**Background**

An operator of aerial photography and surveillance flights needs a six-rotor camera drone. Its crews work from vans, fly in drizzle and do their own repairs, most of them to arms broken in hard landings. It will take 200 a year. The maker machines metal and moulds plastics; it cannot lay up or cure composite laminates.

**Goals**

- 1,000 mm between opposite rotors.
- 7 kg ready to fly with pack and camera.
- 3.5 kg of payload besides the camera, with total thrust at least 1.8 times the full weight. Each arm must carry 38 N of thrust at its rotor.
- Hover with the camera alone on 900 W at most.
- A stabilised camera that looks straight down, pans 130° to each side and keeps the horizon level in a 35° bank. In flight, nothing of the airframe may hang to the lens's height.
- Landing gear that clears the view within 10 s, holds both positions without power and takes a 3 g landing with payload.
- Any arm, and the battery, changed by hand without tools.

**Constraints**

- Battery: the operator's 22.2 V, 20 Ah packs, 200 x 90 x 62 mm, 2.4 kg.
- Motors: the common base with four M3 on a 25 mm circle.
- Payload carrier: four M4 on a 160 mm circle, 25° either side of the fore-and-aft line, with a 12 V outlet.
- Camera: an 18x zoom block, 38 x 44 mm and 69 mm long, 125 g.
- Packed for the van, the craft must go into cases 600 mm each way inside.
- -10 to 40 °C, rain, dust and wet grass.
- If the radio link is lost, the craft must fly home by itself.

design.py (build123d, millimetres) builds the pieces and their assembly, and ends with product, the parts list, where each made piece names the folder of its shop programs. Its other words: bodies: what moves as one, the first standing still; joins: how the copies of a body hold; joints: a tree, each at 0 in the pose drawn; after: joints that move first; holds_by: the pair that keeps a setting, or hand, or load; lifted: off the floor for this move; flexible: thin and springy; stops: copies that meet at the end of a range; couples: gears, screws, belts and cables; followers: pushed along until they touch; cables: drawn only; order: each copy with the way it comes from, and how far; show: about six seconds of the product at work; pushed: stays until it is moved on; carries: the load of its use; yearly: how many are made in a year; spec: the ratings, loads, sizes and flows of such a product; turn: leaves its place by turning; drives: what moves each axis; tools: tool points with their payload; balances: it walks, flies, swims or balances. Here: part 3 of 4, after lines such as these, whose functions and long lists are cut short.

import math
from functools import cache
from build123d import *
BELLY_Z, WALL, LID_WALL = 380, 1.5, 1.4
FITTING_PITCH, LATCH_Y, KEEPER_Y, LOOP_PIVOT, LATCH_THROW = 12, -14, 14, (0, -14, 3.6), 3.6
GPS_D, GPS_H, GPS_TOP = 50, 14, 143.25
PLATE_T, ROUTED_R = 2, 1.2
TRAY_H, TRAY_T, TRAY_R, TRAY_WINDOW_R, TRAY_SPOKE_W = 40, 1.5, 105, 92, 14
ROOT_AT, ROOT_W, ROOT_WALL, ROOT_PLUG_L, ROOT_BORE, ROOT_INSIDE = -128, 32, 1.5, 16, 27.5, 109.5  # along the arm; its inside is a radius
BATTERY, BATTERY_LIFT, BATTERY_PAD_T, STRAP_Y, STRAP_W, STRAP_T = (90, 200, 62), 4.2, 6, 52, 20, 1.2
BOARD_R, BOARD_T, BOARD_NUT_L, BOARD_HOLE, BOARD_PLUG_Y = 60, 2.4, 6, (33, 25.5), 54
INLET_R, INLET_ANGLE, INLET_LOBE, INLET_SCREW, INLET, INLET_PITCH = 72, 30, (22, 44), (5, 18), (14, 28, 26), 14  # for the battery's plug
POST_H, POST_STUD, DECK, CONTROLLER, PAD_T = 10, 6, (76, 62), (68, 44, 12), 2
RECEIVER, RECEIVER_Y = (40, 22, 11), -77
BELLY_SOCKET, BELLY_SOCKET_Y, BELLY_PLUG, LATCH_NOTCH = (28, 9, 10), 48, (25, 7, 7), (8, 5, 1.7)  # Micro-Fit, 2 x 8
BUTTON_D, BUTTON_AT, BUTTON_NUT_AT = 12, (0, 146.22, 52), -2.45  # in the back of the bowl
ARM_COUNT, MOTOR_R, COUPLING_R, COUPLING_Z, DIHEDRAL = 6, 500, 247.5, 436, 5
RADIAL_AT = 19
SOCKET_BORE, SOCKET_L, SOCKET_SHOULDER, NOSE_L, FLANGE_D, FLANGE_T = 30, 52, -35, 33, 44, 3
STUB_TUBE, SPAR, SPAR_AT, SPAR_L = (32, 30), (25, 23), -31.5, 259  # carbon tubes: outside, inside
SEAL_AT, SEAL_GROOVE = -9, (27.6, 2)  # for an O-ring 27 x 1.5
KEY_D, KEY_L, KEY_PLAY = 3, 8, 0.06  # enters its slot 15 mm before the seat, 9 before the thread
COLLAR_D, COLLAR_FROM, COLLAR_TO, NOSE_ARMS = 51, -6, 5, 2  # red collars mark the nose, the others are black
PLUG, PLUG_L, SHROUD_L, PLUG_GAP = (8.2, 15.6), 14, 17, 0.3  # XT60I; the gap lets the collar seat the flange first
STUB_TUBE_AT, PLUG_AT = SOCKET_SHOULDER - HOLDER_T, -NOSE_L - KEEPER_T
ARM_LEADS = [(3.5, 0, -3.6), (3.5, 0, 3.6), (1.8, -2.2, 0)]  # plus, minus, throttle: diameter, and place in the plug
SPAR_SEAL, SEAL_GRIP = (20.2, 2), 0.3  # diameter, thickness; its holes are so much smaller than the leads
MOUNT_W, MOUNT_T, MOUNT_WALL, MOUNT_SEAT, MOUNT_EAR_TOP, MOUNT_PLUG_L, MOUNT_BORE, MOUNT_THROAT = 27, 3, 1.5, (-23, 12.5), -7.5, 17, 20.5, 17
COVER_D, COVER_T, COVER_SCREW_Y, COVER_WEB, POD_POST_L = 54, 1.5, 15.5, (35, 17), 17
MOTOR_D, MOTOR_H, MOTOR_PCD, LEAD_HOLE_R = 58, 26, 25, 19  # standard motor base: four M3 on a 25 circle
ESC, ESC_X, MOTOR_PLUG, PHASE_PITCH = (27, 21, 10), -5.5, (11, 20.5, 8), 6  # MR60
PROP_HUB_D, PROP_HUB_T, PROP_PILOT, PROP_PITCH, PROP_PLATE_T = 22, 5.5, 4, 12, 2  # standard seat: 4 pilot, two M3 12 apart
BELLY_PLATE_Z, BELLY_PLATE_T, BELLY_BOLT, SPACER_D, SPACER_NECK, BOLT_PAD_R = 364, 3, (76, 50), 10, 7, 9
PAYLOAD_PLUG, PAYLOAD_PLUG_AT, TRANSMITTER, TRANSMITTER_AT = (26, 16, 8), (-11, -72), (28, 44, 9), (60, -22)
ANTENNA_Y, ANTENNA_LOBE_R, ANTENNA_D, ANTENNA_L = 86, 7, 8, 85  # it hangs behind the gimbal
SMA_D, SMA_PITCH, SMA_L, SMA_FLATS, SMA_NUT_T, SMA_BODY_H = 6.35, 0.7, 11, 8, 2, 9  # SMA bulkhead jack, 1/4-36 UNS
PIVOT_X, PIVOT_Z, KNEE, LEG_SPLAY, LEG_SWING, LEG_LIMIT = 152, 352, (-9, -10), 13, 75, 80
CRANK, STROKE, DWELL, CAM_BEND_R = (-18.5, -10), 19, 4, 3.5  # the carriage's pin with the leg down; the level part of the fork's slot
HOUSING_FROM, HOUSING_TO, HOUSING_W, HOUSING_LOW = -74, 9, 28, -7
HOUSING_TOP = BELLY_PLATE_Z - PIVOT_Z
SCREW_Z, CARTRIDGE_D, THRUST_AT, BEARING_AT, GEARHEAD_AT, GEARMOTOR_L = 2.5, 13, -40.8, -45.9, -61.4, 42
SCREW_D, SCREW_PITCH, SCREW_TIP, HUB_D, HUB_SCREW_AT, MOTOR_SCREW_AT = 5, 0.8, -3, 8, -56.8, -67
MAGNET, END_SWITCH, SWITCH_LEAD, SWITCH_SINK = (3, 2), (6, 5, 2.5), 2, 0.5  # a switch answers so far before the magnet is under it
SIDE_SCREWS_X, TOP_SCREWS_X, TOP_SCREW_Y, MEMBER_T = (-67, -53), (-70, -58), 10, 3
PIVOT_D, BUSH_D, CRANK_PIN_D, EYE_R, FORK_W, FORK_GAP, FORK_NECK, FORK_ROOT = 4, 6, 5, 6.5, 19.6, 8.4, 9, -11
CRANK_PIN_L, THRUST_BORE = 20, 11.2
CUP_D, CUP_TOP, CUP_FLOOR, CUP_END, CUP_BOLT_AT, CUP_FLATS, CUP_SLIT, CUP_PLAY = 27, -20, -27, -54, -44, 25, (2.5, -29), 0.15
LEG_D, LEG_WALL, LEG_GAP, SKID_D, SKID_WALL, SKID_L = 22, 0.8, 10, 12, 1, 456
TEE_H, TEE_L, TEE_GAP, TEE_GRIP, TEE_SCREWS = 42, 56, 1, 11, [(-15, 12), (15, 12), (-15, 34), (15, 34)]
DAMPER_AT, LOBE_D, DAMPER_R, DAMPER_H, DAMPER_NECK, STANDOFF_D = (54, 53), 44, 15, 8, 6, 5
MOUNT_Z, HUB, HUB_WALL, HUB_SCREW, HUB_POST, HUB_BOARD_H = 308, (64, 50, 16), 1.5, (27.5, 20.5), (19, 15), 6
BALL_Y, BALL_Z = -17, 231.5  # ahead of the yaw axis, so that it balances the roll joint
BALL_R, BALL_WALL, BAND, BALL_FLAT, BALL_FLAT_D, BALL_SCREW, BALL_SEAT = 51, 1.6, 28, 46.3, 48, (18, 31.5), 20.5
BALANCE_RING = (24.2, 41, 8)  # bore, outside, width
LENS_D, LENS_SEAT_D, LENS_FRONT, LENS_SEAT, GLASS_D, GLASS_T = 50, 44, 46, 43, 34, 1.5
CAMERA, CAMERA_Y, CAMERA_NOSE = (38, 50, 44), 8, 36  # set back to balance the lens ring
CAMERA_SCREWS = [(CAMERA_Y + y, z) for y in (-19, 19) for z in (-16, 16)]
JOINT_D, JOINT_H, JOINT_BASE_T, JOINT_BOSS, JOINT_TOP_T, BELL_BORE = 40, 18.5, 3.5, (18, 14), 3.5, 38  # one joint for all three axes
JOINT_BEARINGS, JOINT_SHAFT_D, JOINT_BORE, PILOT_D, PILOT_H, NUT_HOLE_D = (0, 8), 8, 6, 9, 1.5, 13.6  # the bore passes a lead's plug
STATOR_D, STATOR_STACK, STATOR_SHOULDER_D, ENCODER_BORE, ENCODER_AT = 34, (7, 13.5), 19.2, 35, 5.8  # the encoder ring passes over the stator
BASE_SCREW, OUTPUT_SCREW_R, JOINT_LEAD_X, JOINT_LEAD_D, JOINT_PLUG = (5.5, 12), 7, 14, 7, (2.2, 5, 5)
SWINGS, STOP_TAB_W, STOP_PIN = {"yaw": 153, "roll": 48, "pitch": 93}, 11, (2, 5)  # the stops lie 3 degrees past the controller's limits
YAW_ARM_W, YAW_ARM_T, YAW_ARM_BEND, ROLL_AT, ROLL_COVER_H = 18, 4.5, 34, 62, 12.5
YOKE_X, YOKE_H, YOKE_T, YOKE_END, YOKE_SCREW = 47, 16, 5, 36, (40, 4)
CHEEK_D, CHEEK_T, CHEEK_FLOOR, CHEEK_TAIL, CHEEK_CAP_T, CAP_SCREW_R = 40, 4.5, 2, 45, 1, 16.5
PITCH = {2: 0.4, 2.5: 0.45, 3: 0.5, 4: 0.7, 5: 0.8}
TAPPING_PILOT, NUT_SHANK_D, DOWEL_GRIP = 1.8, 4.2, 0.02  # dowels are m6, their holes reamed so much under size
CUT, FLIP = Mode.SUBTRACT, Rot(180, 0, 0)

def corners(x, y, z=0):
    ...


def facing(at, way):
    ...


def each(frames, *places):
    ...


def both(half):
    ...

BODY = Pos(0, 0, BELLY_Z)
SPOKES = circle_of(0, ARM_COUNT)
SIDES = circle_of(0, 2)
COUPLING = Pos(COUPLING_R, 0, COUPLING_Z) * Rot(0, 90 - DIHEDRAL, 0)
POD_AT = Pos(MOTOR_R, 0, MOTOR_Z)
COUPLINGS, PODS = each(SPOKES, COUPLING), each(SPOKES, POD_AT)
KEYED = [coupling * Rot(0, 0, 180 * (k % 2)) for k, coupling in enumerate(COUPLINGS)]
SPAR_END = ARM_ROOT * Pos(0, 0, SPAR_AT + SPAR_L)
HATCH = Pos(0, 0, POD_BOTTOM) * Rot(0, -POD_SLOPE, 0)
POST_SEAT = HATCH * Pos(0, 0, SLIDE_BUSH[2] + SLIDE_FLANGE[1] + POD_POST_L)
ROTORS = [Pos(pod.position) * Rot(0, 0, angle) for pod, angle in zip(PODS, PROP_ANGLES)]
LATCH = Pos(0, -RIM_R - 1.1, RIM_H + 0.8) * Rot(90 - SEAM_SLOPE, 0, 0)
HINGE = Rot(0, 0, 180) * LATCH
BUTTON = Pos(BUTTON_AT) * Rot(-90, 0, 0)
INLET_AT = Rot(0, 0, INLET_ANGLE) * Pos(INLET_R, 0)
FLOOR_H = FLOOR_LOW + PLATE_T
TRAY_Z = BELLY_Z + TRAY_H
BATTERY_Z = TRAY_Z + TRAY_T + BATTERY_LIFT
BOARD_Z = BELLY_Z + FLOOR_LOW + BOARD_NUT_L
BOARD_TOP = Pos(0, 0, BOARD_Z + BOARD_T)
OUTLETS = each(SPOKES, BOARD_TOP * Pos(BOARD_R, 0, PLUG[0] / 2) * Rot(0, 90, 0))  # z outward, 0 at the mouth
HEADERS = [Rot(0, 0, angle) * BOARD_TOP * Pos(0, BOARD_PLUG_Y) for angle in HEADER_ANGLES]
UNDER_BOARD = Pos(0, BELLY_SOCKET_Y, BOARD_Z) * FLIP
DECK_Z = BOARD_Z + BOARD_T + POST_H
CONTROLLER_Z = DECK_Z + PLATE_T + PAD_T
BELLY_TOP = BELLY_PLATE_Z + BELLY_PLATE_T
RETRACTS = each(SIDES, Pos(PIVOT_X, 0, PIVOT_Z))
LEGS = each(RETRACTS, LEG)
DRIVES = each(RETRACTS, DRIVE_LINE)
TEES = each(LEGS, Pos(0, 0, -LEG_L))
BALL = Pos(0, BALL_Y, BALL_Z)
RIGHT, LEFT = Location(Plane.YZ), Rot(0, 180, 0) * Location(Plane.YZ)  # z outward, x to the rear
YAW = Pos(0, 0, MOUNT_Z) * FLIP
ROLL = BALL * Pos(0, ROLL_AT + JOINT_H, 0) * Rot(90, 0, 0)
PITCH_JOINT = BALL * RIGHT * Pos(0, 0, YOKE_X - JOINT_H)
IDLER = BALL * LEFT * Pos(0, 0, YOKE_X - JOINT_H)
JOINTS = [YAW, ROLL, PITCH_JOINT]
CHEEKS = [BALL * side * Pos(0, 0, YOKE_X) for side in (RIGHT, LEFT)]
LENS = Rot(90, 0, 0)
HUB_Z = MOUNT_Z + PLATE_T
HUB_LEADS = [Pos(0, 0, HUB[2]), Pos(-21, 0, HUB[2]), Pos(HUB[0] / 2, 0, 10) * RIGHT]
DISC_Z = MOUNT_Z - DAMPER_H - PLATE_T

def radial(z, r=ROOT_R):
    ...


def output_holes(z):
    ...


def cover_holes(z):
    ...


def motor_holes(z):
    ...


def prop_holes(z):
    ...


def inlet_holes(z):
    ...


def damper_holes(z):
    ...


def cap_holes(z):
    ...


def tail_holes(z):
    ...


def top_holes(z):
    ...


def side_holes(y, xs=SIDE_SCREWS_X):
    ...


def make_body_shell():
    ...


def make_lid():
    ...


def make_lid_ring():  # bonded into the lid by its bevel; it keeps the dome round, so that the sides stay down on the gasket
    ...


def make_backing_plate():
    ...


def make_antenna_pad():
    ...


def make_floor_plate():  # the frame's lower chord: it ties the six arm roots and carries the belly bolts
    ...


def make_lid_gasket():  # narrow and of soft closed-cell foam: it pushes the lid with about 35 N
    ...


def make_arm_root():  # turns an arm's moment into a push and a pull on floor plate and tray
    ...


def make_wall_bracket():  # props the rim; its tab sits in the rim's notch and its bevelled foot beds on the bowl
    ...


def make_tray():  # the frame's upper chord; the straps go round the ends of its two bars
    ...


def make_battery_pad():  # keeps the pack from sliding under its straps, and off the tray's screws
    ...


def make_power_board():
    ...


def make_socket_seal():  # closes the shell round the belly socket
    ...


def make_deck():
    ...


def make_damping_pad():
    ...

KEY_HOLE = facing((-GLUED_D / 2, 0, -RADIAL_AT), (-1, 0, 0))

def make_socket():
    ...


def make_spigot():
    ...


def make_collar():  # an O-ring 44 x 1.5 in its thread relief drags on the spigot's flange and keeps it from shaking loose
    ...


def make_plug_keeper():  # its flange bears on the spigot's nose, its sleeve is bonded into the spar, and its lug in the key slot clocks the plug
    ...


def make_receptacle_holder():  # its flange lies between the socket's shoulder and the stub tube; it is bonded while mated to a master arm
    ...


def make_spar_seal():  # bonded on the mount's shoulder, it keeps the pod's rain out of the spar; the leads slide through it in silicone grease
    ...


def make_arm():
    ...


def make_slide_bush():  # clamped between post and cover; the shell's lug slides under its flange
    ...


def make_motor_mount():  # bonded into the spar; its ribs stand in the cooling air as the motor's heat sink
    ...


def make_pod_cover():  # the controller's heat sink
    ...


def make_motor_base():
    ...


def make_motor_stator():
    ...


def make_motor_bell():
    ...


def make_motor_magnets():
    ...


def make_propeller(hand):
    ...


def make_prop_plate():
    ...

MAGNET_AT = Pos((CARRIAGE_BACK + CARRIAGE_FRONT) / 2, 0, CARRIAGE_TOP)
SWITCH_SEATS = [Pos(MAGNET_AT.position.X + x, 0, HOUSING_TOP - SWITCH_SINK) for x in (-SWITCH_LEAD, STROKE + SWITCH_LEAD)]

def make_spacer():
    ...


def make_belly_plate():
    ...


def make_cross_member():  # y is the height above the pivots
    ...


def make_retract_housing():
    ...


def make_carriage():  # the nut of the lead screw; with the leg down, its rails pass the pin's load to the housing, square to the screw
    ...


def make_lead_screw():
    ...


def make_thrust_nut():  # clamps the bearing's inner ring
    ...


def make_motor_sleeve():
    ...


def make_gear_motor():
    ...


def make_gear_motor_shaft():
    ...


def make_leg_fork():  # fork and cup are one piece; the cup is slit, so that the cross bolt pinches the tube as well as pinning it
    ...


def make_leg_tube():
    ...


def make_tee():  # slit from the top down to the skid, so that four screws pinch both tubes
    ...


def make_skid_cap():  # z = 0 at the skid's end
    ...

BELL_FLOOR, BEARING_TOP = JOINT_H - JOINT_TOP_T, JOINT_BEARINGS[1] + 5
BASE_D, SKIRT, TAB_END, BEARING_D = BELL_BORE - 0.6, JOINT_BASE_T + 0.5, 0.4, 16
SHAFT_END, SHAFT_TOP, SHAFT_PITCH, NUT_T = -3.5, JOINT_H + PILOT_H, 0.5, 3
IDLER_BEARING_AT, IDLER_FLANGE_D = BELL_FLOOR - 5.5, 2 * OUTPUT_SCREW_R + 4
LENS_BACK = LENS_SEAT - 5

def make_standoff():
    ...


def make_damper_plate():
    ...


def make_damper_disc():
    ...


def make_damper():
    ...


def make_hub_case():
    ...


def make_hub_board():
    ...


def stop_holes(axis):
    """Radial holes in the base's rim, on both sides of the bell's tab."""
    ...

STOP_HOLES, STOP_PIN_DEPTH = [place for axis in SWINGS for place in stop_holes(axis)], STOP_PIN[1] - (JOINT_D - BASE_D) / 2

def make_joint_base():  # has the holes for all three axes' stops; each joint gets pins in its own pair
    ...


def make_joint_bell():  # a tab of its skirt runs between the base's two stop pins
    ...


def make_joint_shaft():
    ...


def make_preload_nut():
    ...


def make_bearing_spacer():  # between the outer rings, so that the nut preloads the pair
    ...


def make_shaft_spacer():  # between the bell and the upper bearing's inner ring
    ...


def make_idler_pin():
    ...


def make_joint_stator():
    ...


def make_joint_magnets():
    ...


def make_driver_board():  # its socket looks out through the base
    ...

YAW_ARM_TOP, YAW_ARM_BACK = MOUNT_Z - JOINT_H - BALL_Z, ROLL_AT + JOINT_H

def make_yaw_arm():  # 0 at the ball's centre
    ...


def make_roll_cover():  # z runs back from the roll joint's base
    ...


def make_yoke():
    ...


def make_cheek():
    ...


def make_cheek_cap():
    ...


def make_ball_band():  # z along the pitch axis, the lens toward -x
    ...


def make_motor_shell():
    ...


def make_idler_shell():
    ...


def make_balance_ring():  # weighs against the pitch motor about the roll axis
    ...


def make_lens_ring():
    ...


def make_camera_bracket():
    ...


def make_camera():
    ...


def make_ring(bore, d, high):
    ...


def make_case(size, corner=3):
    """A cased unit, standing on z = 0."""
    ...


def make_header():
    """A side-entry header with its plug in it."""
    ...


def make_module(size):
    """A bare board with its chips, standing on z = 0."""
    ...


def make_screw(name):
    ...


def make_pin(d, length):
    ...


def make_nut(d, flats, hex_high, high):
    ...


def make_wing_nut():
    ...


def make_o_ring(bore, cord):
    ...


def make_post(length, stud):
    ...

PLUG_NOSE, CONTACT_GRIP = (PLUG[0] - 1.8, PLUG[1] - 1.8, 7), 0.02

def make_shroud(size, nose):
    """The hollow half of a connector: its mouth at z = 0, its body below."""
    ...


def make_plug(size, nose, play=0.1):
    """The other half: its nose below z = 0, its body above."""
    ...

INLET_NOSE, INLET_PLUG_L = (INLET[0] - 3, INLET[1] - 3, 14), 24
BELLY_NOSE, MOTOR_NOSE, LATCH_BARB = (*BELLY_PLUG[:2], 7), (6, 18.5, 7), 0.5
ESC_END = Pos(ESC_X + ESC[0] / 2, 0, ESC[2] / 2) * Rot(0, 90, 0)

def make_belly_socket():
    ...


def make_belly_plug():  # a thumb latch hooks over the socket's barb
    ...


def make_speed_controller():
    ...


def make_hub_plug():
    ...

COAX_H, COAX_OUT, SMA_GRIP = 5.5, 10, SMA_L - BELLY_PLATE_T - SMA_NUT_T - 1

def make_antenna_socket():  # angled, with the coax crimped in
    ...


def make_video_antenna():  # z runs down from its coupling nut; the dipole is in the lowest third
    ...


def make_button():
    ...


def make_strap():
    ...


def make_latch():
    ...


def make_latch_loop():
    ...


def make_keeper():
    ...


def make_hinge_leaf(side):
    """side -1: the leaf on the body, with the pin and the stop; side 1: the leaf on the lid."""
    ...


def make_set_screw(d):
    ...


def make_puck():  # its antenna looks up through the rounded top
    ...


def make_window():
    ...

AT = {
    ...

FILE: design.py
    "Satellite receiver": [BODY * Pos(0, 0, GPS_TOP - GPS_H)],
    # electrics
    "Power board": [Pos(0, 0, BOARD_Z)],
    "Board connector": HEADERS,
    "Board socket": OUTLETS,
    "Board plug": OUTLETS,
    "Belly socket": [UNDER_BOARD * Pos(0, 0, BELLY_SOCKET[2])],
    "Belly plug": [UNDER_BOARD * Pos(0, 0, BELLY_SOCKET[2])],
    "Board screw": inlet_holes(BOARD_Z + BOARD_T),
    "Board post": corners(*BOARD_HOLE, BOARD_Z + BOARD_T),
    "Deck": [Pos(0, 0, DECK_Z)],
    "Deck screw": corners(*BOARD_HOLE, DECK_Z + PLATE_T),
    "Damping pad": [Pos(0, 0, DECK_Z + PLATE_T)],
    "Flight controller": [Pos(0, 0, CONTROLLER_Z)],
    "Receiver": [BODY * Pos(0, RECEIVER_Y, FLOOR_H)],
    "Battery socket": [BOARD_TOP * INLET_AT * Pos(0, 0, INLET[2])],
    "Arming button": [BODY * BUTTON],
    "Button nut": [BODY * BUTTON * Pos(0, 0, BUTTON_NUT_AT) * FLIP],
    "Battery pad": [Pos(0, y, TRAY_Z + TRAY_T) for y in both(STRAP_Y)],
    "Battery": [Pos(0, 0, BATTERY_Z)],
    "Battery strap": [Pos(0, y, BATTERY_Z) for y in both(STRAP_Y)],
    "Battery plug": [BOARD_TOP * INLET_AT * Pos(0, 0, INLET[2])],
    # couplings
    "Stub tube": each(COUPLINGS, Pos(0, 0, ROOT_AT)),
    "Socket": KEYED,
    "Key pin": each(KEYED, KEY_HOLE * Pos(0, 0, -KEY_L)),
    "Stub screw": each(COUPLINGS, *radial(-RADIAL_AT)),
    "Receptacle holder": COUPLINGS,
    "Receptacle": each(COUPLINGS, Pos(0, 0, PLUG_AT - PLUG_GAP) * FLIP),
    "Spigot": KEYED,
    "Spar": each(COUPLINGS, Pos(0, 0, SPAR_AT)),
    "Black collar": COUPLINGS[:-NOSE_ARMS],
    "Collar": COUPLINGS[-NOSE_ARMS:],
    "Collar ring": each(COUPLINGS, Pos(0, 0, FLANGE_T / 2)),
    "Coupling seal": each(COUPLINGS, Pos(0, 0, SEAL_AT)),
    "Plug keeper": KEYED,
    "Arm plug": each(COUPLINGS, Pos(0, 0, PLUG_AT) * FLIP),
    "Arm screw": each(COUPLINGS, *radial(RADIAL_AT)),
    # arms and rotors
    "Arm": PODS,
    "Motor mount": PODS,
    "Spar seal": each(PODS, SPAR_END * Pos(0, 0, -SPAR_SEAL[1])),
    "Slide bush": each(each(PODS, HATCH), *cover_holes(0)),
    "Pod post": each(each(PODS, POST_SEAT), *each(cover_holes(0), FLIP)),
    "Motor base": PODS,
    "Motor stator": PODS,
    "Motor bearing": each(PODS, Pos(), Pos(0, 0, 15)),
    "Motor bell": ROTORS,
    "Motor magnets": ROTORS,
    "Motor screw": each(PODS, *each(motor_holes(-MOUNT_T), FLIP)),
    "Speed controller": each(PODS, HATCH),
    "Pod cover": each(PODS, HATCH * Pos(0, 0, -COVER_T)),
    "Motor plug": each(PODS, HATCH * ESC_END),
    "Cover screw": each(each(PODS, HATCH), *each(cover_holes(-COVER_T), FLIP)),
    "Propeller CCW": each(ROTORS[::2], Pos(0, 0, MOTOR_H)),

    "Propeller CW": each(ROTORS[1::2], Pos(0, 0, MOTOR_H)),
    "Propeller plate": each(ROTORS, Pos(0, 0, MOTOR_H + PROP_HUB_T)),
    "Propeller screw": each(ROTORS, *prop_holes(MOTOR_H + PROP_HUB_T + PROP_PLATE_T)),
    # belly frame
    "Belly bolt": corners(*BELLY_BOLT, BELLY_Z + FLOOR_H),
    "Spacer": corners(*BELLY_BOLT, BELLY_TOP),
    "Belly plate": [Pos(0, 0, BELLY_PLATE_Z)],
    "Wave washer": each(corners(*BELLY_BOLT, BELLY_PLATE_Z), FLIP),
    "Wing nut": each(corners(*BELLY_BOLT, BELLY_PLATE_Z - 0.5), FLIP),
    "Cross member": each(SIDES, Pos(0, -HOUSING_W / 2, PIVOT_Z) * Rot(90, 0, 0)),
    "Member screw": each(RETRACTS, *side_holes(HOUSING_W / 2 + MEMBER_T, SIDE_SCREWS_X[:1])),
    "Cartridge screw": each(RETRACTS, *side_holes(HOUSING_W / 2 + MEMBER_T, SIDE_SCREWS_X[1:])),
    "Housing screw": each(RETRACTS, *top_holes(HOUSING_TOP + BELLY_PLATE_T)),
    "Payload plug": [Pos(*PAYLOAD_PLUG_AT, BELLY_TOP + PAYLOAD_PLUG[2] / 2) * Rot(90, 0, 0) * Pos(0, 0, PAYLOAD_PLUG[1] / 2)],
    "Video transmitter": [Pos(*TRANSMITTER_AT, BELLY_TOP)],
    "Antenna socket": [Pos(0, ANTENNA_Y, BELLY_TOP)],
    "Antenna nut": [Pos(0, ANTENNA_Y, BELLY_PLATE_Z) * FLIP],
    "Video antenna": [Pos(0, ANTENNA_Y, BELLY_TOP - SMA_L + SMA_GRIP) * FLIP],
    # retracts and legs
    "Retract housing": RETRACTS,
    "Gear motor": each(DRIVES, Pos(0, 0, GEARHEAD_AT)),
    "Gear motor shaft": each(DRIVES, Pos(0, 0, GEARHEAD_AT)),
    "Motor set screw": each(RETRACTS, Pos(MOTOR_SCREW_AT, 0, SCREW_Z - CARTRIDGE_D / 2 - 2.98) * FLIP),
    "Motor sleeve": each(DRIVES, Pos(0, 0, GEARHEAD_AT)),
    "Lead screw": DRIVES,
    "Hub set screw": each(DRIVES, facing((HUB_D / 2, 0, HUB_SCREW_AT), (1, 0, 0))),
    "Screw bearing outer": each(DRIVES, Pos(0, 0, BEARING_AT - 4)),
    "Screw bearing inner": each(DRIVES, Pos(0, 0, BEARING_AT - 4)),
    "Thrust nut": each(DRIVES, Pos(0, 0, BEARING_AT)),
    "Carriage": RETRACTS,
    "Carriage magnet": each(RETRACTS, MAGNET_AT * Pos(0, 0, -MAGNET[1] - 0.1)),
    "End switch": each(RETRACTS, *SWITCH_SEATS),
    "Leg fork": LEGS,
    "Pivot bush": each(RETRACTS, *[facing((0, y, 0), (0, -y, 0)) for y in both(FORK_W / 2)]),
    "Pivot pin": each(RETRACTS, facing((0, -HOUSING_W / 2, 0), (0, 1, 0))),
    "Crank pin": each(RETRACTS, facing((CRANK[0], -CRANK_PIN_L / 2, CRANK[1]), (0, 1, 0))),
    "Leg tube": LEGS,
    "Leg bolt": each(LEGS, facing((0, -CUP_FLATS / 2, CUP_BOLT_AT), (0, -1, 0))),
    "Leg nut": each(LEGS, facing((0, CUP_FLATS / 2, CUP_BOLT_AT), (0, 1, 0))),
    "Tee": TEES,
    "Tee screw": each(TEES, *[facing((TEE_GRIP / 2, y, z), (1, 0, 0)) for y, z in TEE_SCREWS]),
    "Tee nut": each(TEES, *[facing((-TEE_GRIP / 2, y, z), (-1, 0, 0)) for y, z in TEE_SCREWS]),
    "Skid": each(TEES, Rot(90, 0, 0) * Pos(0, 0, -SKID_L / 2)),
    "Front cap": [facing((foot.position.X, -SKID_L / 2, foot.position.Z), (0, -1, 0)) for foot in TEES],
    "Rear cap": [facing((foot.position.X, SKID_L / 2, foot.position.Z), (0, 1, 0)) for foot in TEES],
    # gimbal mount
    "Standoff": corners(*DAMPER_AT, DISC_Z + PLATE_T),
    "Standoff screw": corners(*DAMPER_AT, BELLY_TOP),
    "Damper disc": corners(*DAMPER_AT, DISC_Z),
    "Disc screw": each(corners(*DAMPER_AT, DISC_Z), FLIP),
    "Damper": each(corners(*DAMPER_AT), *damper_holes(MOUNT_Z - DAMPER_H / 2)),
    "Damper plate": [Pos(0, 0, MOUNT_Z)],
    "Hub case": [Pos(0, 0, HUB_Z)],
    "Hub plug": each(each([Pos(0, 0, HUB_Z)], *HUB_LEADS), Pos(0, 0, -HUB_WALL - 0.5)),
    "Hub screw": each(corners(*HUB_SCREW, MOUNT_Z), FLIP),
    "Hub board": [Pos(0, 0, HUB_Z)],
    "Hub board screw": each(corners(*HUB_POST, MOUNT_Z), FLIP),
    # gimbal joints: yaw, roll, pitch
    "Joint base": JOINTS,
    "Joint bearing outer": each(JOINTS, *[Pos(0, 0, z) for z in JOINT_BEARINGS]),
    "Joint bearing inner": each(JOINTS, *[Pos(0, 0, z) for z in JOINT_BEARINGS]),
    "Bearing spacer": each(JOINTS, Pos(0, 0, 5)),
    "Driver board": JOINTS,
    "Joint stator": JOINTS,
    "Joint magnets": JOINTS,
    "Encoder ring": each(JOINTS, Pos(0, 0, ENCODER_AT)),
    "Joint bell": JOINTS,
    "Joint shaft": JOINTS,
    "Shaft spacer": each(JOINTS, Pos(0, 0, BEARING_TOP)),
    "Preload nut": JOINTS,
    "Stop pin": [joint * hole * Pos(0, 0, -STOP_PIN_DEPTH) for joint, axis in zip(JOINTS, SWINGS) for hole in stop_holes(axis)],
    "Joint plug": each(JOINTS, Pos(JOINT_LEAD_X, 0, SKIRT - 0.5) * FLIP),
    "Loom sleeve": each([YAW, ROLL], Pos(0, 0, SHAFT_TOP)),
    "Base screw": each([YAW, PITCH_JOINT], *each(corners(*BASE_SCREW, -2), FLIP)),
    "Roll screw": each([ROLL], *each(corners(*BASE_SCREW, -YAW_ARM_T - 2.5), FLIP)),
    "Output screw": each([YAW], *output_holes(JOINT_H + YAW_ARM_T)) + each([ROLL], *output_holes(JOINT_H + YOKE_T)),
    # gimbal links and ball
    "Yaw arm": [BALL],
    "Roll cover": [ROLL * Rot(0, 180, 0)],
    "Yoke": [BALL],
    "Cheek": CHEEKS,
    "Cheek screw": each(CHEEKS, *output_holes(CHEEK_FLOOR)),
    "Cheek cap": each(CHEEKS, Pos(0, 0, CHEEK_T)),
    "Cap screw": each(CHEEKS, *cap_holes(CHEEK_T + CHEEK_CAP_T)),
    "Tail screw": each(CHEEKS, *tail_holes(CHEEK_T + CHEEK_CAP_T)),
    "Ball band": [BALL * RIGHT],
    "Motor shell": [BALL * RIGHT],
    "Idler shell": [BALL * LEFT],
    "Ball screw": each([BALL * RIGHT, BALL * LEFT], *corners(*BALL_SCREW, BALL_SEAT + 2)),
    "Idler pin": [IDLER],
    "Idler liner": [IDLER * Pos(0, 0, SHAFT_TOP + 0.5) * FLIP],
    "Balance ring": [BALL * LEFT * Pos(0, 0, BALL_FLAT - BALL_WALL - BALANCE_RING[2])],
    "Idler bearing outer": [IDLER * Pos(0, 0, IDLER_BEARING_AT)],
    "Idler bearing inner": [IDLER * Pos(0, 0, IDLER_BEARING_AT)],
    "Lens ring": [BALL * LENS],
    "Window": [BALL * LENS * Pos(0, 0, LENS_BACK + 2 - GLASS_T)],
    "Camera": [BALL],
    "Camera bracket": [BALL * LEFT * Pos(0, 0, CAMERA[0] / 2)],
    "Camera screw": [BALL * LEFT * Pos(y, z, BALL_SEAT) for y, z in CAMERA_SCREWS],
    "Image board": [BALL * LEFT * Pos(CAMERA_Y, 0, BALL_SEAT)],
    "Tracking board": [BALL * Pos(0, CAMERA_Y, CAMERA[2] / 2)],
}


if __name__ == "__main__":
    assembly = Compound(children=[
        *[at * make_body_shell() for at in AT["Body shell"]],  # Body shell
        *[at * make_floor_plate() for at in AT["Floor plate"]],  # Floor plate
        *[at * make_ring(3, NUT_SHANK_D, BOARD_NUT_L) for at in AT["Board nut"]],  # Board nut
        *[at * make_arm_root() for at in AT["Arm root"]],  # Arm root
        *[at * make_screw("ISO7380 M3x8") for at in AT["Root screw"]],  # Root screw
        *[at * make_wall_bracket() for at in AT["Wall bracket"]],  # Wall bracket
        *[at * make_tray() for at in AT["Tray"]],  # Tray
        *[at * make_screw("ISO7380 M3x8") for at in AT["Tray screw"]],  # Tray screw
        *[at * make_socket_seal() for at in AT["Socket seal"]],  # Socket seal
        *[at * make_lid() for at in AT["Lid"]],  # Lid
        *[at * make_lid_gasket() for at in AT["Lid gasket"]],  # Lid gasket
        *[at * make_hinge_leaf(-1) for at in AT["Hinge leaf"]],  # Hinge leaf
        *[at * make_hinge_leaf(1) for at in AT["Hinge flap"]],  # Hinge flap
        *[at * make_latch() for at in AT["Latch"]],  # Latch
        *[at * make_latch_loop() for at in AT["Latch loop"]],  # Latch loop
        *[at * make_keeper() for at in AT["Keeper"]],  # Keeper
        *[at * make_backing_plate() for at in AT["Backing plate"]],  # Backing plate
        *[at * make_screw("ISO7045 M2x5") for at in AT["Fitting screw"]],  # Fitting screw
        *[at * make_lid_ring() for at in AT["Lid ring"]],  # Lid ring
        *[at * make_antenna_pad() for at in AT["Antenna pad"]],  # Antenna pad
        *[at * make_puck() for at in AT["Satellite receiver"]],  # Satellite receiver
        *[at * make_power_board() for at in AT["Power board"]],  # Power board
        *[at * make_header() for at in AT["Board connector"]],  # Board connector
        *[at * make_shroud((*PLUG, SHROUD_L), PLUG_NOSE) for at in AT["Board socket"]],  # Board socket
        *[at * make_plug((*PLUG, PLUG_L), PLUG_NOSE) for at in AT["Board plug"]],  # Board plug
        *[at * make_belly_socket() for at in AT["Belly socket"]],  # Belly socket
        *[at * make_belly_plug() for at in AT["Belly plug"]],  # Belly plug
        *[at * make_screw("ISO7380 M3x6") for at in AT["Board screw"]],  # Board screw
        *[at * make_post(POST_H, POST_STUD) for at in AT["Board post"]],  # Board post
        *[at * make_deck() for at in AT["Deck"]],  # Deck
        *[at * make_screw("ISO7380 M3x8") for at in AT["Deck screw"]],  # Deck screw
        *[at * make_damping_pad() for at in AT["Damping pad"]],  # Damping pad
        *[at * make_case(CONTROLLER) for at in AT["Flight controller"]],  # Flight controller
        *[at * make_case(RECEIVER) for at in AT["Receiver"]],  # Receiver
        *[at * make_shroud(INLET, INLET_NOSE) for at in AT["Battery socket"]],  # Battery socket
        *[at * make_button() for at in AT["Arming button"]],  # Arming button
        *[at * make_nut(BUTTON_D, 14, 2, 2) for at in AT["Button nut"]],  # Button nut
        *[at * make_battery_pad() for at in AT["Battery pad"]],  # Battery pad
        *[at * make_case(BATTERY, 6) for at in AT["Battery"]],  # Battery
        *[at * make_strap() for at in AT["Battery strap"]],  # Battery strap
        *[at * make_plug((*INLET[:2], INLET_PLUG_L), INLET_NOSE) for at in AT["Battery plug"]],  # Battery plug
        *[at * make_ring(*STUB_TUBE[::-1], STUB_TUBE_AT - ROOT_AT) for at in AT["Stub tube"]],  # Stub tube
        *[at * make_socket() for at in AT["Socket"]],  # Socket
        *[at * make_pin(KEY_D, KEY_L) for at in AT["Key pin"]],  # Key pin
        *[at * make_screw("ISO7380 M3x5") for at in AT["Stub screw"]],  # Stub screw
        *[at * make_receptacle_holder() for at in AT["Receptacle holder"]],  # Receptacle holder
        *[at * make_plug((*PLUG, PLUG_L), PLUG_NOSE, -CONTACT_GRIP) for at in AT["Receptacle"]],  # Receptacle
        *[at * make_spigot() for at in AT["Spigot"]],  # Spigot
        *[at * make_ring(*SPAR[::-1], SPAR_L) for at in AT["Spar"]],  # Spar
        *[at * make_collar() for at in AT["Black collar"]],  # Black collar
        *[at * make_collar() for at in AT["Collar"]],  # Collar
        *[at * make_o_ring(27, 1.5) for at in AT["Coupling seal"]],  # Coupling seal
        *[at * make_o_ring(FLANGE_D, 1.5) for at in AT["Collar ring"]],  # Collar ring
        *[at * make_plug_keeper() for at in AT["Plug keeper"]],  # Plug keeper
        *[at * make_shroud((*PLUG, SHROUD_L), PLUG_NOSE) for at in AT["Arm plug"]],  # Arm plug
        *[at * make_screw("ISO7380 M3x5") for at in AT["Arm screw"]],  # Arm screw
        *[at * make_arm() for at in AT["Arm"]],  # Arm
        *[at * make_motor_mount() for at in AT["Motor mount"]],  # Motor mount
        *[at * make_spar_seal() for at in AT["Spar seal"]],  # Spar seal
        *[at * make_slide_bush() for at in AT["Slide bush"]],  # Slide bush
        *[at * make_post(POD_POST_L, POST_STUD) for at in AT["Pod post"]],  # Pod post
        *[at * make_motor_base() for at in AT["Motor base"]],  # Motor base
        *[at * make_motor_stator() for at in AT["Motor stator"]],  # Motor stator
        *[at * make_ring(4.04, 9, 4) for at in AT["Motor bearing"]],  # Motor bearing
        *[at * make_motor_bell() for at in AT["Motor bell"]],  # Motor bell
        *[at * make_motor_magnets() for at in AT["Motor magnets"]],  # Motor magnets
        *[at * make_screw("ISO4762 M3x6") for at in AT["Motor screw"]],  # Motor screw
        *[at * make_speed_controller() for at in AT["Speed controller"]],  # Speed controller
        *[at * make_pod_cover() for at in AT["Pod cover"]],  # Pod cover
        *[at * make_plug(MOTOR_PLUG[::-1], MOTOR_NOSE) for at in AT["Motor plug"]],  # Motor plug
        *[at * make_screw("ISO7380 M3x10") for at in AT["Cover screw"]],  # Cover screw
        *[at * make_propeller(1) for at in AT["Propeller CCW"]],  # Propeller CCW
        *[at * make_propeller(-1) for at in AT["Propeller CW"]],  # Propeller CW
        *[at * make_prop_plate() for at in AT["Propeller plate"]],  # Propeller plate
        *[at * make_screw("ISO4762 M3x12") for at in AT["Propeller screw"]],  # Propeller screw
        *[at * make_screw("ISO4762 M4x25") for at in AT["Belly bolt"]],  # Belly bolt
        *[at * make_spacer() for at in AT["Spacer"]],  # Spacer
        *[at * make_belly_plate() for at in AT["Belly plate"]],  # Belly plate
        *[at * make_ring(4.3, 9, 0.5) for at in AT["Wave washer"]],  # Wave washer
        *[at * make_wing_nut() for at in AT["Wing nut"]],  # Wing nut
        *[at * make_cross_member() for at in AT["Cross member"]],  # Cross member
        *[at * make_screw("ISO7380 M3x10") for at in AT["Member screw"]],  # Member screw
        *[at * make_screw("ISO7380 M3x12") for at in AT["Cartridge screw"]],  # Cartridge screw
        *[at * make_screw("ISO4762 M3x8") for at in AT["Housing screw"]],  # Housing screw
        *[at * make_shroud((PAYLOAD_PLUG[0], *PAYLOAD_PLUG[:0:-1]), (*PLUG_NOSE[1::-1], PLUG_NOSE[2])) for at in AT["Payload plug"]],  # Payload plug
        *[at * make_case(TRANSMITTER) for at in AT["Video transmitter"]],  # Video transmitter
        *[at * make_antenna_socket() for at in AT["Antenna socket"]],  # Antenna socket
        *[at * make_nut(SMA_D, SMA_FLATS, SMA_NUT_T, SMA_NUT_T) for at in AT["Antenna nut"]],  # Antenna nut
        *[at * make_video_antenna() for at in AT["Video antenna"]],  # Video antenna
        *[at * make_retract_housing() for at in AT["Retract housing"]],  # Retract housing
        *[at * make_gear_motor() for at in AT["Gear motor"]],  # Gear motor
        *[at * make_gear_motor_shaft() for at in AT["Gear motor shaft"]],  # Gear motor shaft
        *[at * make_set_screw(3) for at in AT["Motor set screw"]],  # Motor set screw
        *[at * make_motor_sleeve() for at in AT["Motor sleeve"]],  # Motor sleeve
        *[at * make_lead_screw() for at in AT["Lead screw"]],  # Lead screw
        *[at * make_set_screw(2.5) for at in AT["Hub set screw"]],  # Hub set screw
        *[at * make_ring(7.7, 13, 4) for at in AT["Screw bearing outer"]],  # Screw bearing outer
        *[at * make_ring(5, 7.6, 4) for at in AT["Screw bearing inner"]],  # Screw bearing inner
        *[at * make_thrust_nut() for at in AT["Thrust nut"]],  # Thrust nut
        *[at * make_carriage() for at in AT["Carriage"]],  # Carriage
        *[at * make_pin(*MAGNET) for at in AT["Carriage magnet"]],  # Carriage magnet
        *[at * make_case(END_SWITCH, 1.6) for at in AT["End switch"]],  # End switch
        *[at * make_leg_fork() for at in AT["Leg fork"]],  # Leg fork
        *[at * make_ring(PIVOT_D + 0.03, BUSH_D, 5) for at in AT["Pivot bush"]],  # Pivot bush
        *[at * make_pin(PIVOT_D, HOUSING_W) for at in AT["Pivot pin"]],  # Pivot pin
        *[at * make_pin(CRANK_PIN_D, CRANK_PIN_L) for at in AT["Crank pin"]],  # Crank pin
        *[at * make_leg_tube() for at in AT["Leg tube"]],  # Leg tube
        *[at * make_screw("ISO7380 M3x30") for at in AT["Leg bolt"]],  # Leg bolt
        *[at * make_nut(3, 5.5, 2.4, 4) for at in AT["Leg nut"]],  # Leg nut
        *[at * make_tee() for at in AT["Tee"]],  # Tee
        *[at * make_screw("ISO7380 M2.5x16") for at in AT["Tee screw"]],  # Tee screw
        *[at * make_nut(2.5, 5, 2, 2.75) for at in AT["Tee nut"]],  # Tee nut
        *[at * make_ring(SKID_D - 2 * SKID_WALL, SKID_D, SKID_L) for at in AT["Skid"]],  # Skid
        *[at * make_skid_cap() for at in AT["Front cap"]],  # Front cap
        *[at * make_skid_cap() for at in AT["Rear cap"]],  # Rear cap
        *[at * make_standoff() for at in AT["Standoff"]],  # Standoff
        *[at * make_screw("ISO7380 M3x8") for at in AT["Standoff screw"]],  # Standoff screw
        *[at * make_damper_disc() for at in AT["Damper disc"]],  # Damper disc
        *[at * make_screw("ISO7380 M3x8") for at in AT["Disc screw"]],  # Disc screw
        *[at * make_damper() for at in AT["Damper"]],  # Damper
        *[at * make_damper_plate() for at in AT["Damper plate"]],  # Damper plate
        *[at * make_hub_case() for at in AT["Hub case"]],  # Hub case
        *[at * make_hub_plug() for at in AT["Hub plug"]],  # Hub plug
        *[at * make_screw("ISO7380 M2.5x6") for at in AT["Hub screw"]],  # Hub screw
        *[at * make_hub_board() for at in AT["Hub board"]],  # Hub board
        *[at * make_screw("ISO4762 M2x5") for at in AT["Hub board screw"]],  # Hub board screw
        *[at * make_joint_base() for at in AT["Joint base"]],  # Joint base
        *[at * make_ring(10.7, BEARING_D, 5) for at in AT["Joint bearing outer"]],  # Joint bearing outer
        *[at * make_ring(JOINT_SHAFT_D, 10.6, 5) for at in AT["Joint bearing inner"]],  # Joint bearing inner
        *[at * make_bearing_spacer() for at in AT["Bearing spacer"]],  # Bearing spacer
        *[at * make_driver_board() for at in AT["Driver board"]],  # Driver board
        *[at * make_joint_stator() for at in AT["Joint stator"]],  # Joint stator
        *[at * make_joint_magnets() for at in AT["Joint magnets"]],  # Joint magnets
        *[at * make_ring(ENCODER_BORE, BELL_BORE - 0.04, 1) for at in AT["Encoder ring"]],  # Encoder ring
        *[at * make_joint_bell() for at in AT["Joint bell"]],  # Joint bell
        *[at * make_joint_shaft() for at in AT["Joint shaft"]],  # Joint shaft
        *[at * make_shaft_spacer() for at in AT["Shaft spacer"]],  # Shaft spacer
        *[at * make_preload_nut() for at in AT["Preload nut"]],  # Preload nut
        *[at * make_pin(*STOP_PIN) for at in AT["Stop pin"]],  # Stop pin
        *[at * make_case(JOINT_PLUG, 0.3) for at in AT["Joint plug"]],  # Joint plug
        *[at * make_ring(7, PILOT_D, 3) for at in AT["Loom sleeve"]],  # Loom sleeve
        *[at * make_screw("ISO4762 M2x5") for at in AT["Base screw"]],  # Base screw
        *[at * make_screw("ISO4762 M2x10") for at in AT["Roll screw"]],  # Roll screw
        *[at * make_screw("ISO7045 M2x8") for at in AT["Output screw"]],  # Output screw
        *[at * make_yaw_arm() for at in AT["Yaw arm"]],  # Yaw arm
        *[at * make_roll_cover() for at in AT["Roll cover"]],  # Roll cover
        *[at * make_yoke() for at in AT["Yoke"]],  # Yoke
        *[at * make_cheek() for at in AT["Cheek"]],  # Cheek
        *[at * make_screw("ISO4762 M2x5") for at in AT["Cheek screw"]],  # Cheek screw
        *[at * make_cheek_cap() for at in AT["Cheek cap"]],  # Cheek cap
        *[at * make_screw("ISO7045 M2x5") for at in AT["Cap screw"]],  # Cap screw
        *[at * make_screw("ISO7380 M2.5x10") for at in AT["Tail screw"]],  # Tail screw
        *[at * make_ball_band() for at in AT["Ball band"]],  # Ball band
        *[at * make_motor_shell() for at in AT["Motor shell"]],  # Motor shell
        *[at * make_idler_shell() for at in AT["Idler shell"]],  # Idler shell
        *[at * make_screw("TAPPING 2.2x9.5") for at in AT["Ball screw"]],  # Ball screw
        *[at * make_idler_pin() for at in AT["Idler pin"]],  # Idler pin
        *[at * make_ring(JOINT_BORE - 1, JOINT_BORE + 0.1, 12) for at in AT["Idler liner"]],  # Idler liner
        *[at * make_balance_ring() for at in AT["Balance ring"]],  # Balance ring
        *[at * make_ring(10.7, 16, 5) for at in AT["Idler bearing outer"]],  # Idler bearing outer
        *[at * make_ring(8, 10.6, 5) for at in AT["Idler bearing inner"]],  # Idler bearing inner
        *[at * make_lens_ring() for at in AT["Lens ring"]],  # Lens ring
        *[at * make_window() for at in AT["Window"]],  # Window
        *[at * make_camera() for at in AT["Camera"]],  # Camera
        *[at * make_camera_bracket() for at in AT["Camera bracket"]],  # Camera bracket
        *[at * make_screw("ISO4762 M2x5") for at in AT["Camera screw"]],  # Camera screw
        *[at * make_module((28, 26, 4)) for at in AT["Image board"]],  # Image board
        *[at * make_module((30, 26, 4)) for at in AT["Tracking board"]],  # Tracking board
    ])


# ================================================================ the product
X, Y, Z, NEG_X, NEG_Y, NEG_Z = (1, 0, 0), (0, 1, 0), (0, 0, 1), (-1, 0, 0), (0, -1, 0), (0, 0, -1)
MOTOR = "brushless outrunner motor 5210, 370 rpm/V, 22.2 V 35 A 780 W, with two ball bearings"
BLACK = "#1b1e1f anodised"
GIMBAL_MOTOR = "frameless gimbal motor 38 x 8.5, 12 slots and 14 poles, 12 V 0.08 N m"
GEAR_MOTOR = "13 mm gear motor 24 V 3 W, 67:1, 210 rpm, 0.08 N m"


def spot(frame, point=(0, 0, 0)):
    return [round(v, 4) for v in (frame * Pos(*point)).position]


def way(frame, direction=Z):
    return [round(v, 6) for v in (frame * Pos(*direction)).position - frame.position]


def thread(d, start, end, male=False, pitch=None):
    return {"male": male, "d": d, "pitch": pitch or PITCH[d], "from": [0, 0, start], "to": [0, 0, end]}


def tapped(places, d, depth):
    return [{"male": False, "d": d, "pitch": PITCH[d], "from": spot(place), "to": spot(place, (0, 0, -depth))} for place in places]


def share(names, k=0, of=1):
    """The k-th of so many equal shares of the copies of these pieces."""
    return [f"{name}-{i + 1}" for name in names.split(", ") for i in range(k * len(AT[name]) // of, (k + 1) * len(AT[name]) // of)]


def place_of(copy):
    name, _, number = copy.rpartition("-")
    return AT[name][int(number) - 1]


def joined(first, second, kind):
    a, b = share(first), share(second)
    return [[copy, b[i * len(b) // len(a)], kind] for i, copy in enumerate(a)]


def put(names, k=0, of=1, side=Z, travel=25):
    """Steps for these pieces in turn; each copy comes from that side of its own frame."""
    steps = []
    for name in names.split(", "):
        ways = {}
        for copy in share(name, k, of):
            ways.setdefault(tuple(way(place_of(copy), side)), []).append(copy)
        steps += [{"put": copies, "from": list(direction), "travel": travel} for direction, copies in ways.items()]
    return steps


def together(copies, direction, travel=40):
    return [{"put": copies, "from": list(direction), "travel": travel}]


def built(title, steps, direction, travel=60):
    """A group that is built aside and then put in."""
    return [{"group": title, "steps": steps}, {"put": ["@" + title], "from": list(direction), "travel": travel}]


def from_inside(copies, aside, rise):
    """Each copy is lowered through the opening above it, then moved out to the wall."""
    return [{"put": [copy], "path": [way(place_of(copy), aside), [0, 0, rise]]} for copy in copies]


def stub_steps(k):
    n, root = ARM_COUNT, AT["Arm root"][k]
    steps = [{"put": share("Arm root", k, n), "path": [[0, 0, PLATE_T], way(root, (-28, 0, 0)), [0, 0, 100]]}] + put("Root screw", k, n)
    receptacle = built(f"receptacle {k + 1}", put("Receptacle holder", k, n) + put("Receptacle", k, n, NEG_Z), way(COUPLINGS[k], NEG_Z), 40)
    socket = put("Socket, Key pin", k, n) + receptacle + put("Stub tube", k, n, NEG_Z)
    return steps + built(f"socket {k + 1}", socket, way(COUPLINGS[k]), 140) + put("Stub screw", k, n)


def arm_steps(k):
    n, out, back, hatch = ARM_COUNT, way(COUPLINGS[k]), way(COUPLINGS[k], NEG_Z), PODS[k] * HATCH
    mount = [{"group": f"motor mount {k + 1}", "steps": put("Motor mount, Pod post", k, n) + put("Spar seal", k, n, NEG_Z)},
             {"put": [f"@motor mount {k + 1}"], "path": [way(hatch, (15, 0, 0)), [0, 0, 70]]}]
    collar = built(f"collar {k + 1}", together([share("Black collar, Collar")[k]], out) + put("Collar ring", k, n, NEG_Z), out, 40)
    spigot = put("Spigot", k, n) + collar + put("Coupling seal", k, n, NEG_Z, 40) + put("Spar", k, n, travel=60)
    cover = put("Pod cover, Speed controller, Motor plug", k, n)
    steps = (put("Arm", k, n) + from_inside(share("Slide bush", k, n), (0, 0, 4), 70) + mount + built(f"spigot {k + 1}", spigot, back, SPAR_L) + put("Arm screw", k, n)
             + together(share("Motor base, Motor stator, Motor bearing, Motor bell, Motor magnets", k, n), Z) + put("Motor screw", k, n, travel=50)
             + built(f"pod cover {k + 1}", cover, way(hatch, NEG_Z)) + put("Cover screw", k, n)
             + built(f"arm plug {k + 1}", put("Plug keeper, Arm plug", k, n), back))
    return built(f"arm {k + 1}", steps, out, 70)


def leg_steps(k):
    along = way(DRIVES[k])
    cartridge = (together(share("Gear motor, Gear motor shaft", k, 2), along) + put("Lead screw, Hub set screw", k, 2) + put("Motor sleeve", k, 2, travel=60)
                 + together(share("Screw bearing outer, Screw bearing inner", k, 2), along, 50) + put("Thrust nut", k, 2, travel=50))
    leg = (put("Leg fork, Pivot bush", k, 2, NEG_Z) + put("Leg tube", k, 2, NEG_Z, 35)
           + put("Leg bolt, Leg nut", k, 2, travel=35) + put("Tee", k, 2, NEG_Z, 40) + put("Skid", k, 2, travel=SKID_L)
           + put("Tee screw, Tee nut", k, 2) + put("Front cap, Rear cap", k, 2, travel=40))
    steps = (put("Retract housing, End switch", k, 2) + built(f"carriage {k + 1}", put("Carriage, Carriage magnet", k, 2), along)
             + built(f"cartridge {k + 1}", cartridge, way(DRIVES[k], NEG_Z), 80) + put("Motor set screw", k, 2)
             + built(f"leg {k + 1}", leg, way(LEGS[k], NEG_Z)) + put("Pivot pin, Crank pin", k, 2, NEG_Z, 35))
    return built(f"retract {k + 1}", steps, NEG_Z)


def joint_steps(k):
    """The shaft enters the upper bearing while a tube through the spacer backs its inner ring.
    The lower bearing follows under a ram on both rings, with the base held by its rim and the shaft's head on the anvil."""
    out, back = way(JOINTS[k]), way(JOINTS[k], NEG_Z)
    rings = [share("Joint bearing outer, Joint bearing inner", 2 * k + i, 6) for i in (0, 1)]
    bell = put("Joint bell, Joint shaft", k, 3) + put("Shaft spacer, Joint magnets, Encoder ring", k, 3, NEG_Z)
    return (put("Joint base, Stop pin", k, 3) + together(rings[1], back) + put("Driver board, Joint stator", k, 3) + put("Bearing spacer", k, 3, NEG_Z)
            + built(f"joint rotor {k + 1}", bell, out) + together(rings[0], back) + put("Preload nut", k, 3, NEG_Z) + put("Joint plug", k, 3))


def gimbal_steps():
    camera = put("Camera, Camera bracket, Camera screw, Image board, Tracking board")
    motor_side = put("Motor shell") + built("pitch joint", joint_steps(2), X) + put("Base screw", 1, 2)
    idler_side = put("Idler shell") + put("Balance ring", side=NEG_Z) + together(share("Idler bearing outer, Idler bearing inner"), NEG_X) + put("Idler pin") + put("Idler liner", side=NEG_Z)
    yoke = put("Yoke") + built("roll joint", joint_steps(1), Y) + put("Output screw, Loom sleeve", 1, 2)
    ball = (put("Ball band") + built("lens", put("Lens ring") + put("Window", side=NEG_Z), NEG_Y) + built("camera", camera, NEG_X, 80) + built("motor side", motor_side, X)
            + built("idler side", idler_side, NEG_X) + put("Ball screw, Cheek, Cheek screw") + built("yoke", yoke, Y) + put("Cheek cap, Cap screw, Tail screw"))
    dampers = [{"put": share("Damper"), "in_place": "threaded"}]  # squeezed and pulled through their holes by the necks
    return (put("Yaw arm") + built("yaw joint", joint_steps(0), Z) + put("Output screw, Loom sleeve", 0, 2) + put("Damper plate") + put("Base screw", 0, 2)
            + put("Hub board, Hub board screw, Hub case, Hub screw, Hub plug") + dampers + put("Damper disc", side=NEG_Z) + built("ball", ball, NEG_Y, 150) + put("Roll cover, Roll screw"))


BELLY_STEPS = (put("Belly plate") + leg_steps(0) + leg_steps(1) + put("Housing screw, Cross member, Member screw, Cartridge screw") + put("Standoff", side=NEG_Z)
               + put("Standoff screw, Payload plug, Video transmitter, Antenna socket, Antenna nut, Video antenna"))
LID_STEPS = put("Lid") + put("Backing plate", 1, 2, NEG_Z, 40) + put("Lid ring, Antenna pad, Satellite receiver", side=NEG_Z, travel=60) + put("Keeper") + put("Fitting screw", 2, 4)
BOARD_STEPS = put("Power board, Board connector") + together(share("Board socket, Battery socket"), Z) + put("Belly socket")

BOARD_PLUG_STEPS = [{"put": [copy], "path": [way(place_of(copy), (0, 0, PLUG_NOSE[2] + 1)), [0, 0, 100]]} for copy in share("Board plug")]
ORDER = (put("Body shell") + from_inside(share("Backing plate", 0, 2), (0, 0, -40), 70) + put("Arming button") + from_inside(share("Button nut"), (0, 0, 50), 70)
         + built("floor", put("Floor plate") + put("Board nut", side=NEG_Z), Z, 100) + put("Spacer", side=NEG_Z) + put("Belly bolt", travel=120)
         + [step for k in range(ARM_COUNT) for step in stub_steps(k)] + from_inside(share("Wall bracket"), (0, 0, -12), 85)
         + put("Socket seal", travel=100) + built("power board", BOARD_STEPS, Z, 100) + BOARD_PLUG_STEPS
         + put("Board screw, Board post, Deck, Deck screw, Damping pad, Flight controller, Receiver", travel=100)
         + put("Tray, Tray screw", travel=70) + built("belly", BELLY_STEPS, NEG_Z) + put("Wave washer, Wing nut, Belly plug") + [step for k in range(ARM_COUNT) for step in arm_steps(k)]
         + built("gimbal", gimbal_steps(), NEG_Z, 80) + put("Disc screw") + put("Battery pad, Battery", travel=70)
         + [{"put": share("Battery strap"), "in_place": "threaded"}] + put("Battery plug, Lid gasket", travel=70) + built("lid", LID_STEPS, Z)
         + together(share("Hinge leaf, Hinge flap"), way(HINGE)) + [{"put": share("Latch, Latch loop"), "path": [way(LATCH, (0, LATCH_THROW, 0.15)), way(LATCH, (0, 0, 40))]}]
         + put("Fitting screw", 0, 2) + put("Fitting screw", 3, 4)
         + put("Propeller CCW, Propeller CW, Propeller plate, Propeller screw"))

ON_BASE = "Joint base, Joint bearing outer, Bearing spacer, Stop pin, Driver board, Joint plug, Joint stator"
ON_BELL = "Joint bell, Joint shaft, Shaft spacer, Joint bearing inner, Joint magnets, Encoder ring, Preload nut"
PROPELLERS = [f"Propeller {'CW' if k % 2 else 'CCW'}-{k // 2 + 1}" for k in range(ARM_COUNT)]
HANDS = ["right", "left"]
BODIES = {
    "frame": ["Body shell-1"],
    **{f"rotor {k + 1}": share("Motor bell, Motor magnets, Propeller plate, Propeller screw", k, ARM_COUNT) + [PROPELLERS[k]] for k in range(ARM_COUNT)},
    **{f"{hand} leg": share("Leg fork, Pivot bush, Leg tube, Leg bolt, Leg nut, Tee, Tee screw, Tee nut, Skid, Front cap, Rear cap", k, 2)
       for k, hand in enumerate(HANDS)},
    **{f"{hand} carriage": share("Carriage, Carriage magnet, Crank pin", k, 2) for k, hand in enumerate(HANDS)},
    **{f"{hand} screw": share("Lead screw, Gear motor shaft, Hub set screw, Screw bearing inner, Thrust nut", k, 2) for k, hand in enumerate(HANDS)},
    "yaw arm": share(ON_BELL, 0, 3) + share(ON_BASE, 1, 3) + share("Yaw arm, Roll cover, Roll screw") + share("Output screw, Loom sleeve", 0, 2),
    "yoke": share(ON_BELL, 1, 3) + share(ON_BELL, 2, 3) + share("Output screw, Loom sleeve", 1, 2)
    + share("Yoke, Cheek, Cheek screw, Cheek cap, Cap screw, Tail screw, Idler pin, Idler liner, Idler bearing inner"),
    "ball": share(ON_BASE, 2, 3) + share("Base screw", 1, 2)
    + share("Ball band, Motor shell, Idler shell, Balance ring, Ball screw, Idler bearing outer, Lens ring, Window, Camera, Camera bracket, Camera screw, Image board, Tracking board"),
    "lid": share("Lid, Lid ring, Hinge flap, Keeper, Antenna pad, Satellite receiver") + share("Backing plate, Fitting screw", 1, 2),
    "latch loop": share("Latch loop"),
}


def waypoint(body, point, direction):
    return [body, [round(v, 2) for v in point], [round(v, 3) for v in direction]]


def lead(d, finish, points, frame=Pos(), body="frame"):
    """A cable along straight runs, with bends of three diameters' radius and more between them."""
    spots = [(frame * (p if isinstance(p, Location) else Pos(*p))).position for p in points]
    ways = [(b - a).normalized() for a, b in zip(spots, spots[1:])]
    through = [(spots[0], ways[0])]
    for corner, before, after in zip(spots[1:], ways, ways[1:]):
        reach = max(3.1 * d * math.tan(math.radians(before.get_angle(after)) / 2), d)
        through += [(corner - before * reach, before), (corner + after * reach, after)]
    through.append((spots[-1], ways[-1]))
    return {"d": d, "finish": finish, "through": [waypoint(body, p, w) for p, w in through]}


def spliced(first, *more):
    """One cable from runs on several bodies."""
    return {**first, "through": [point for run in (first, *more) for point in run["through"]]}


def coil(frame, span, start, r, turns):
    """Slack that lies in a tube as a slow helix, from and to straight runs beside its axis."""
    near, first = math.hypot(*start), math.atan2(start[1], start[0])

    def at(t):
        angle, radius = first + turns * (math.tau * t - math.sin(math.tau * t)), near + (r - near) * math.sin(math.pi * t) ** 2
        return (frame * Pos(radius * math.cos(angle), radius * math.sin(angle), span[0] + t * (span[1] - span[0]))).position
    count = round(10 * turns)
    return {"through": [waypoint("frame", at(k / count), (at(k / count + 0.001) - at(k / count - 0.001)).normalized()) for k in range(1, count)]}


def arm_leads(k):
    """Plus, minus and throttle from the board's plug to the receptacle and from the arm's plug to the controller, and the three phases.
    The slack in the spar lets the cover be lowered from its pod."""
    spoke, axis, hatch, leads = SPOKES[k], COUPLINGS[k], POD_AT * HATCH, []
    outlet, top, rear = BOARD_Z + BOARD_T + PLUG[0] / 2, hatch * Pos(ESC_X, 0, ESC[2]), PLUG_AT - PLUG_GAP - PLUG_L
    for (d, x, y), finish in zip(ARM_LEADS, ("red rubber", "black rubber", "white rubber")):
        run = lambda *stations: [COUPLING * Pos(x, y, z) for z in stations]
        rise = [(BOARD_R + PLUG_L, y, outlet - x), (86 + x / 2, y, outlet - x), *run(ROOT_AT - 6, rear)]
        fall = [*run(SPAR_COIL[1], SPAR_AT + SPAR_L + 14 - x), top * Pos(-x, y)]
        leads += [lead(d, finish, rise, spoke), spliced(lead(d, finish, run(PLUG_AT + SHROUD_L, SPAR_COIL[0]), spoke), coil(axis, SPAR_COIL, (x, y), 9, 3), lead(d, "", fall, spoke))]
    for side in (-1, 0, 1):
        near, far = side * 3, side * PHASE_PITCH
        loop = [POD_AT * Pos(LEAD_HOLE_R - 2, near, 6), POD_AT * Pos(LEAD_HOLE_R - 2, near, -5), POD_AT * Pos(37, near, -5),
                hatch * Pos(39, far, ESC[2] / 2), hatch * Pos(ESC_END.position.X + MOTOR_PLUG[0], far, ESC[2] / 2)]
        leads.append(lead(2.8, "black rubber", loop, spoke))
    return leads


def battery_leads():
    plug, side = BOARD_TOP * INLET_AT * Pos(0, 0, INLET[2] + INLET_PLUG_L), BATTERY[0] / 2
    return [lead(6, finish, [plug * Pos(0, y), plug * Pos(0, y, z - plug.position.Z), (68, end, z), (side, end, z)])
            for y, z, end, finish in ((-INLET_PITCH / 2, 466, -22, "black rubber"), (INLET_PITCH / 2, 476, -10, "red rubber"))]


def gimbal_leads():
    """From the hub board down the yaw shaft, through the arm's slot to the roll joint, and on through its shaft, yoke and idler into the ball.
    The runs on the gimbal's links are measured from the ball's centre."""
    low, back, cheek, plug = YAW_ARM_TOP - YAW_ARM_T - 1.8, YAW_ARM_BACK + YAW_ARM_T + 3.9, -YOKE_X - 3.25, SKIRT - 0.5 - JOINT_PLUG[2]
    hub, yoke, leads = HUB_Z + HUB_BOARD_H, ROLL_AT - YOKE_T - 1.8, []

    def to_roll(d, x, finish, end):
        arm = [(x, -BALL_Y, YAW_ARM_TOP + 8), (x, -BALL_Y, low), (x, 46, low), (x, 68, 41.5), (x, back, 22.5), *end]
        return spliced(lead(d, finish, [(x, 0, hub), (x, 0, MOUNT_Z + 4)]), lead(d, "", arm, BALL, "yaw arm"))

    def to_ball(d, x, z):
        run = [(x, ROLL_AT + 3, z), (x, yoke, z), (-27, yoke, z), (-40.3, 42.5, z), (-40.3, 35, z), (cheek, 22, z), (cheek, -0.8, z), (-40, -0.8, z)]
        return lead(d, "", run, BALL, "yoke"), lead(d, "", [(-33, -0.8, z), (-BALL_SEAT - 2, -0.8, z)], BALL, "ball")

    leads.append(spliced(to_roll(1.6, -0.9, "grey rubber", [(-0.9, back, 0), (-0.9, ROLL_AT + 8, 0)]), *to_ball(1.6, -0.9, 0)))
    for x, s, finish in ((0.4, -1, "black rubber"), (1.25, 1, "red rubber")):
        z, roll_plug = 1.3 * s, YAW_ARM_BACK - plug
        onward = [(JOINT_LEAD_X, roll_plug, 1.4 * s), (JOINT_LEAD_X, back - 1, 1.4 * s), (0.6, back - 1, z), (0.6, ROLL_AT + 8, z)]
        inside = [(-21.7, CAMERA_Y + 14, s / 2), (-21.7, CAMERA_Y + 28, s / 2), (23, CAMERA_Y + 28, s / 2), (23, JOINT_LEAD_X, s / 2), (YOKE_X - JOINT_H + plug, JOINT_LEAD_X, s / 2)]
        leads += [lead(0.8, finish, [(JOINT_LEAD_X, s / 2, hub), (JOINT_LEAD_X, s / 2, MOUNT_Z - plug)]),
                  to_roll(0.8, x, finish, [(x, back, 5 + s / 2), (JOINT_LEAD_X, back, s / 2), (JOINT_LEAD_X, roll_plug, s / 2)]),
                  spliced(lead(0.8, finish, onward, BALL, "yaw arm"), *to_ball(0.8, 0.6, z)), lead(0.8, finish, inside, BALL, "ball")]
    phases = [lead(0.5, "copper", [(-13, y, SKIRT + 0.8), (-13, y, 6)], joint, body) for joint, body in zip(JOINTS, ("frame", "yaw arm", "ball")) for y in (-1.2, 0, 1.2)]
    return [*leads, *phases,
            lead(0.8, "#b87820 plastic", [(-21.5, CAMERA_Y, 13), (-21.5, CAMERA_Y, 23), (-15, CAMERA_Y, 23)], BALL, "ball"),
            lead(0.8, "#b87820 plastic", [(-21.5, CAMERA_Y - 14, 0), (-21.5, -26, 0), (-15, -26, 0)], BALL, "ball")]
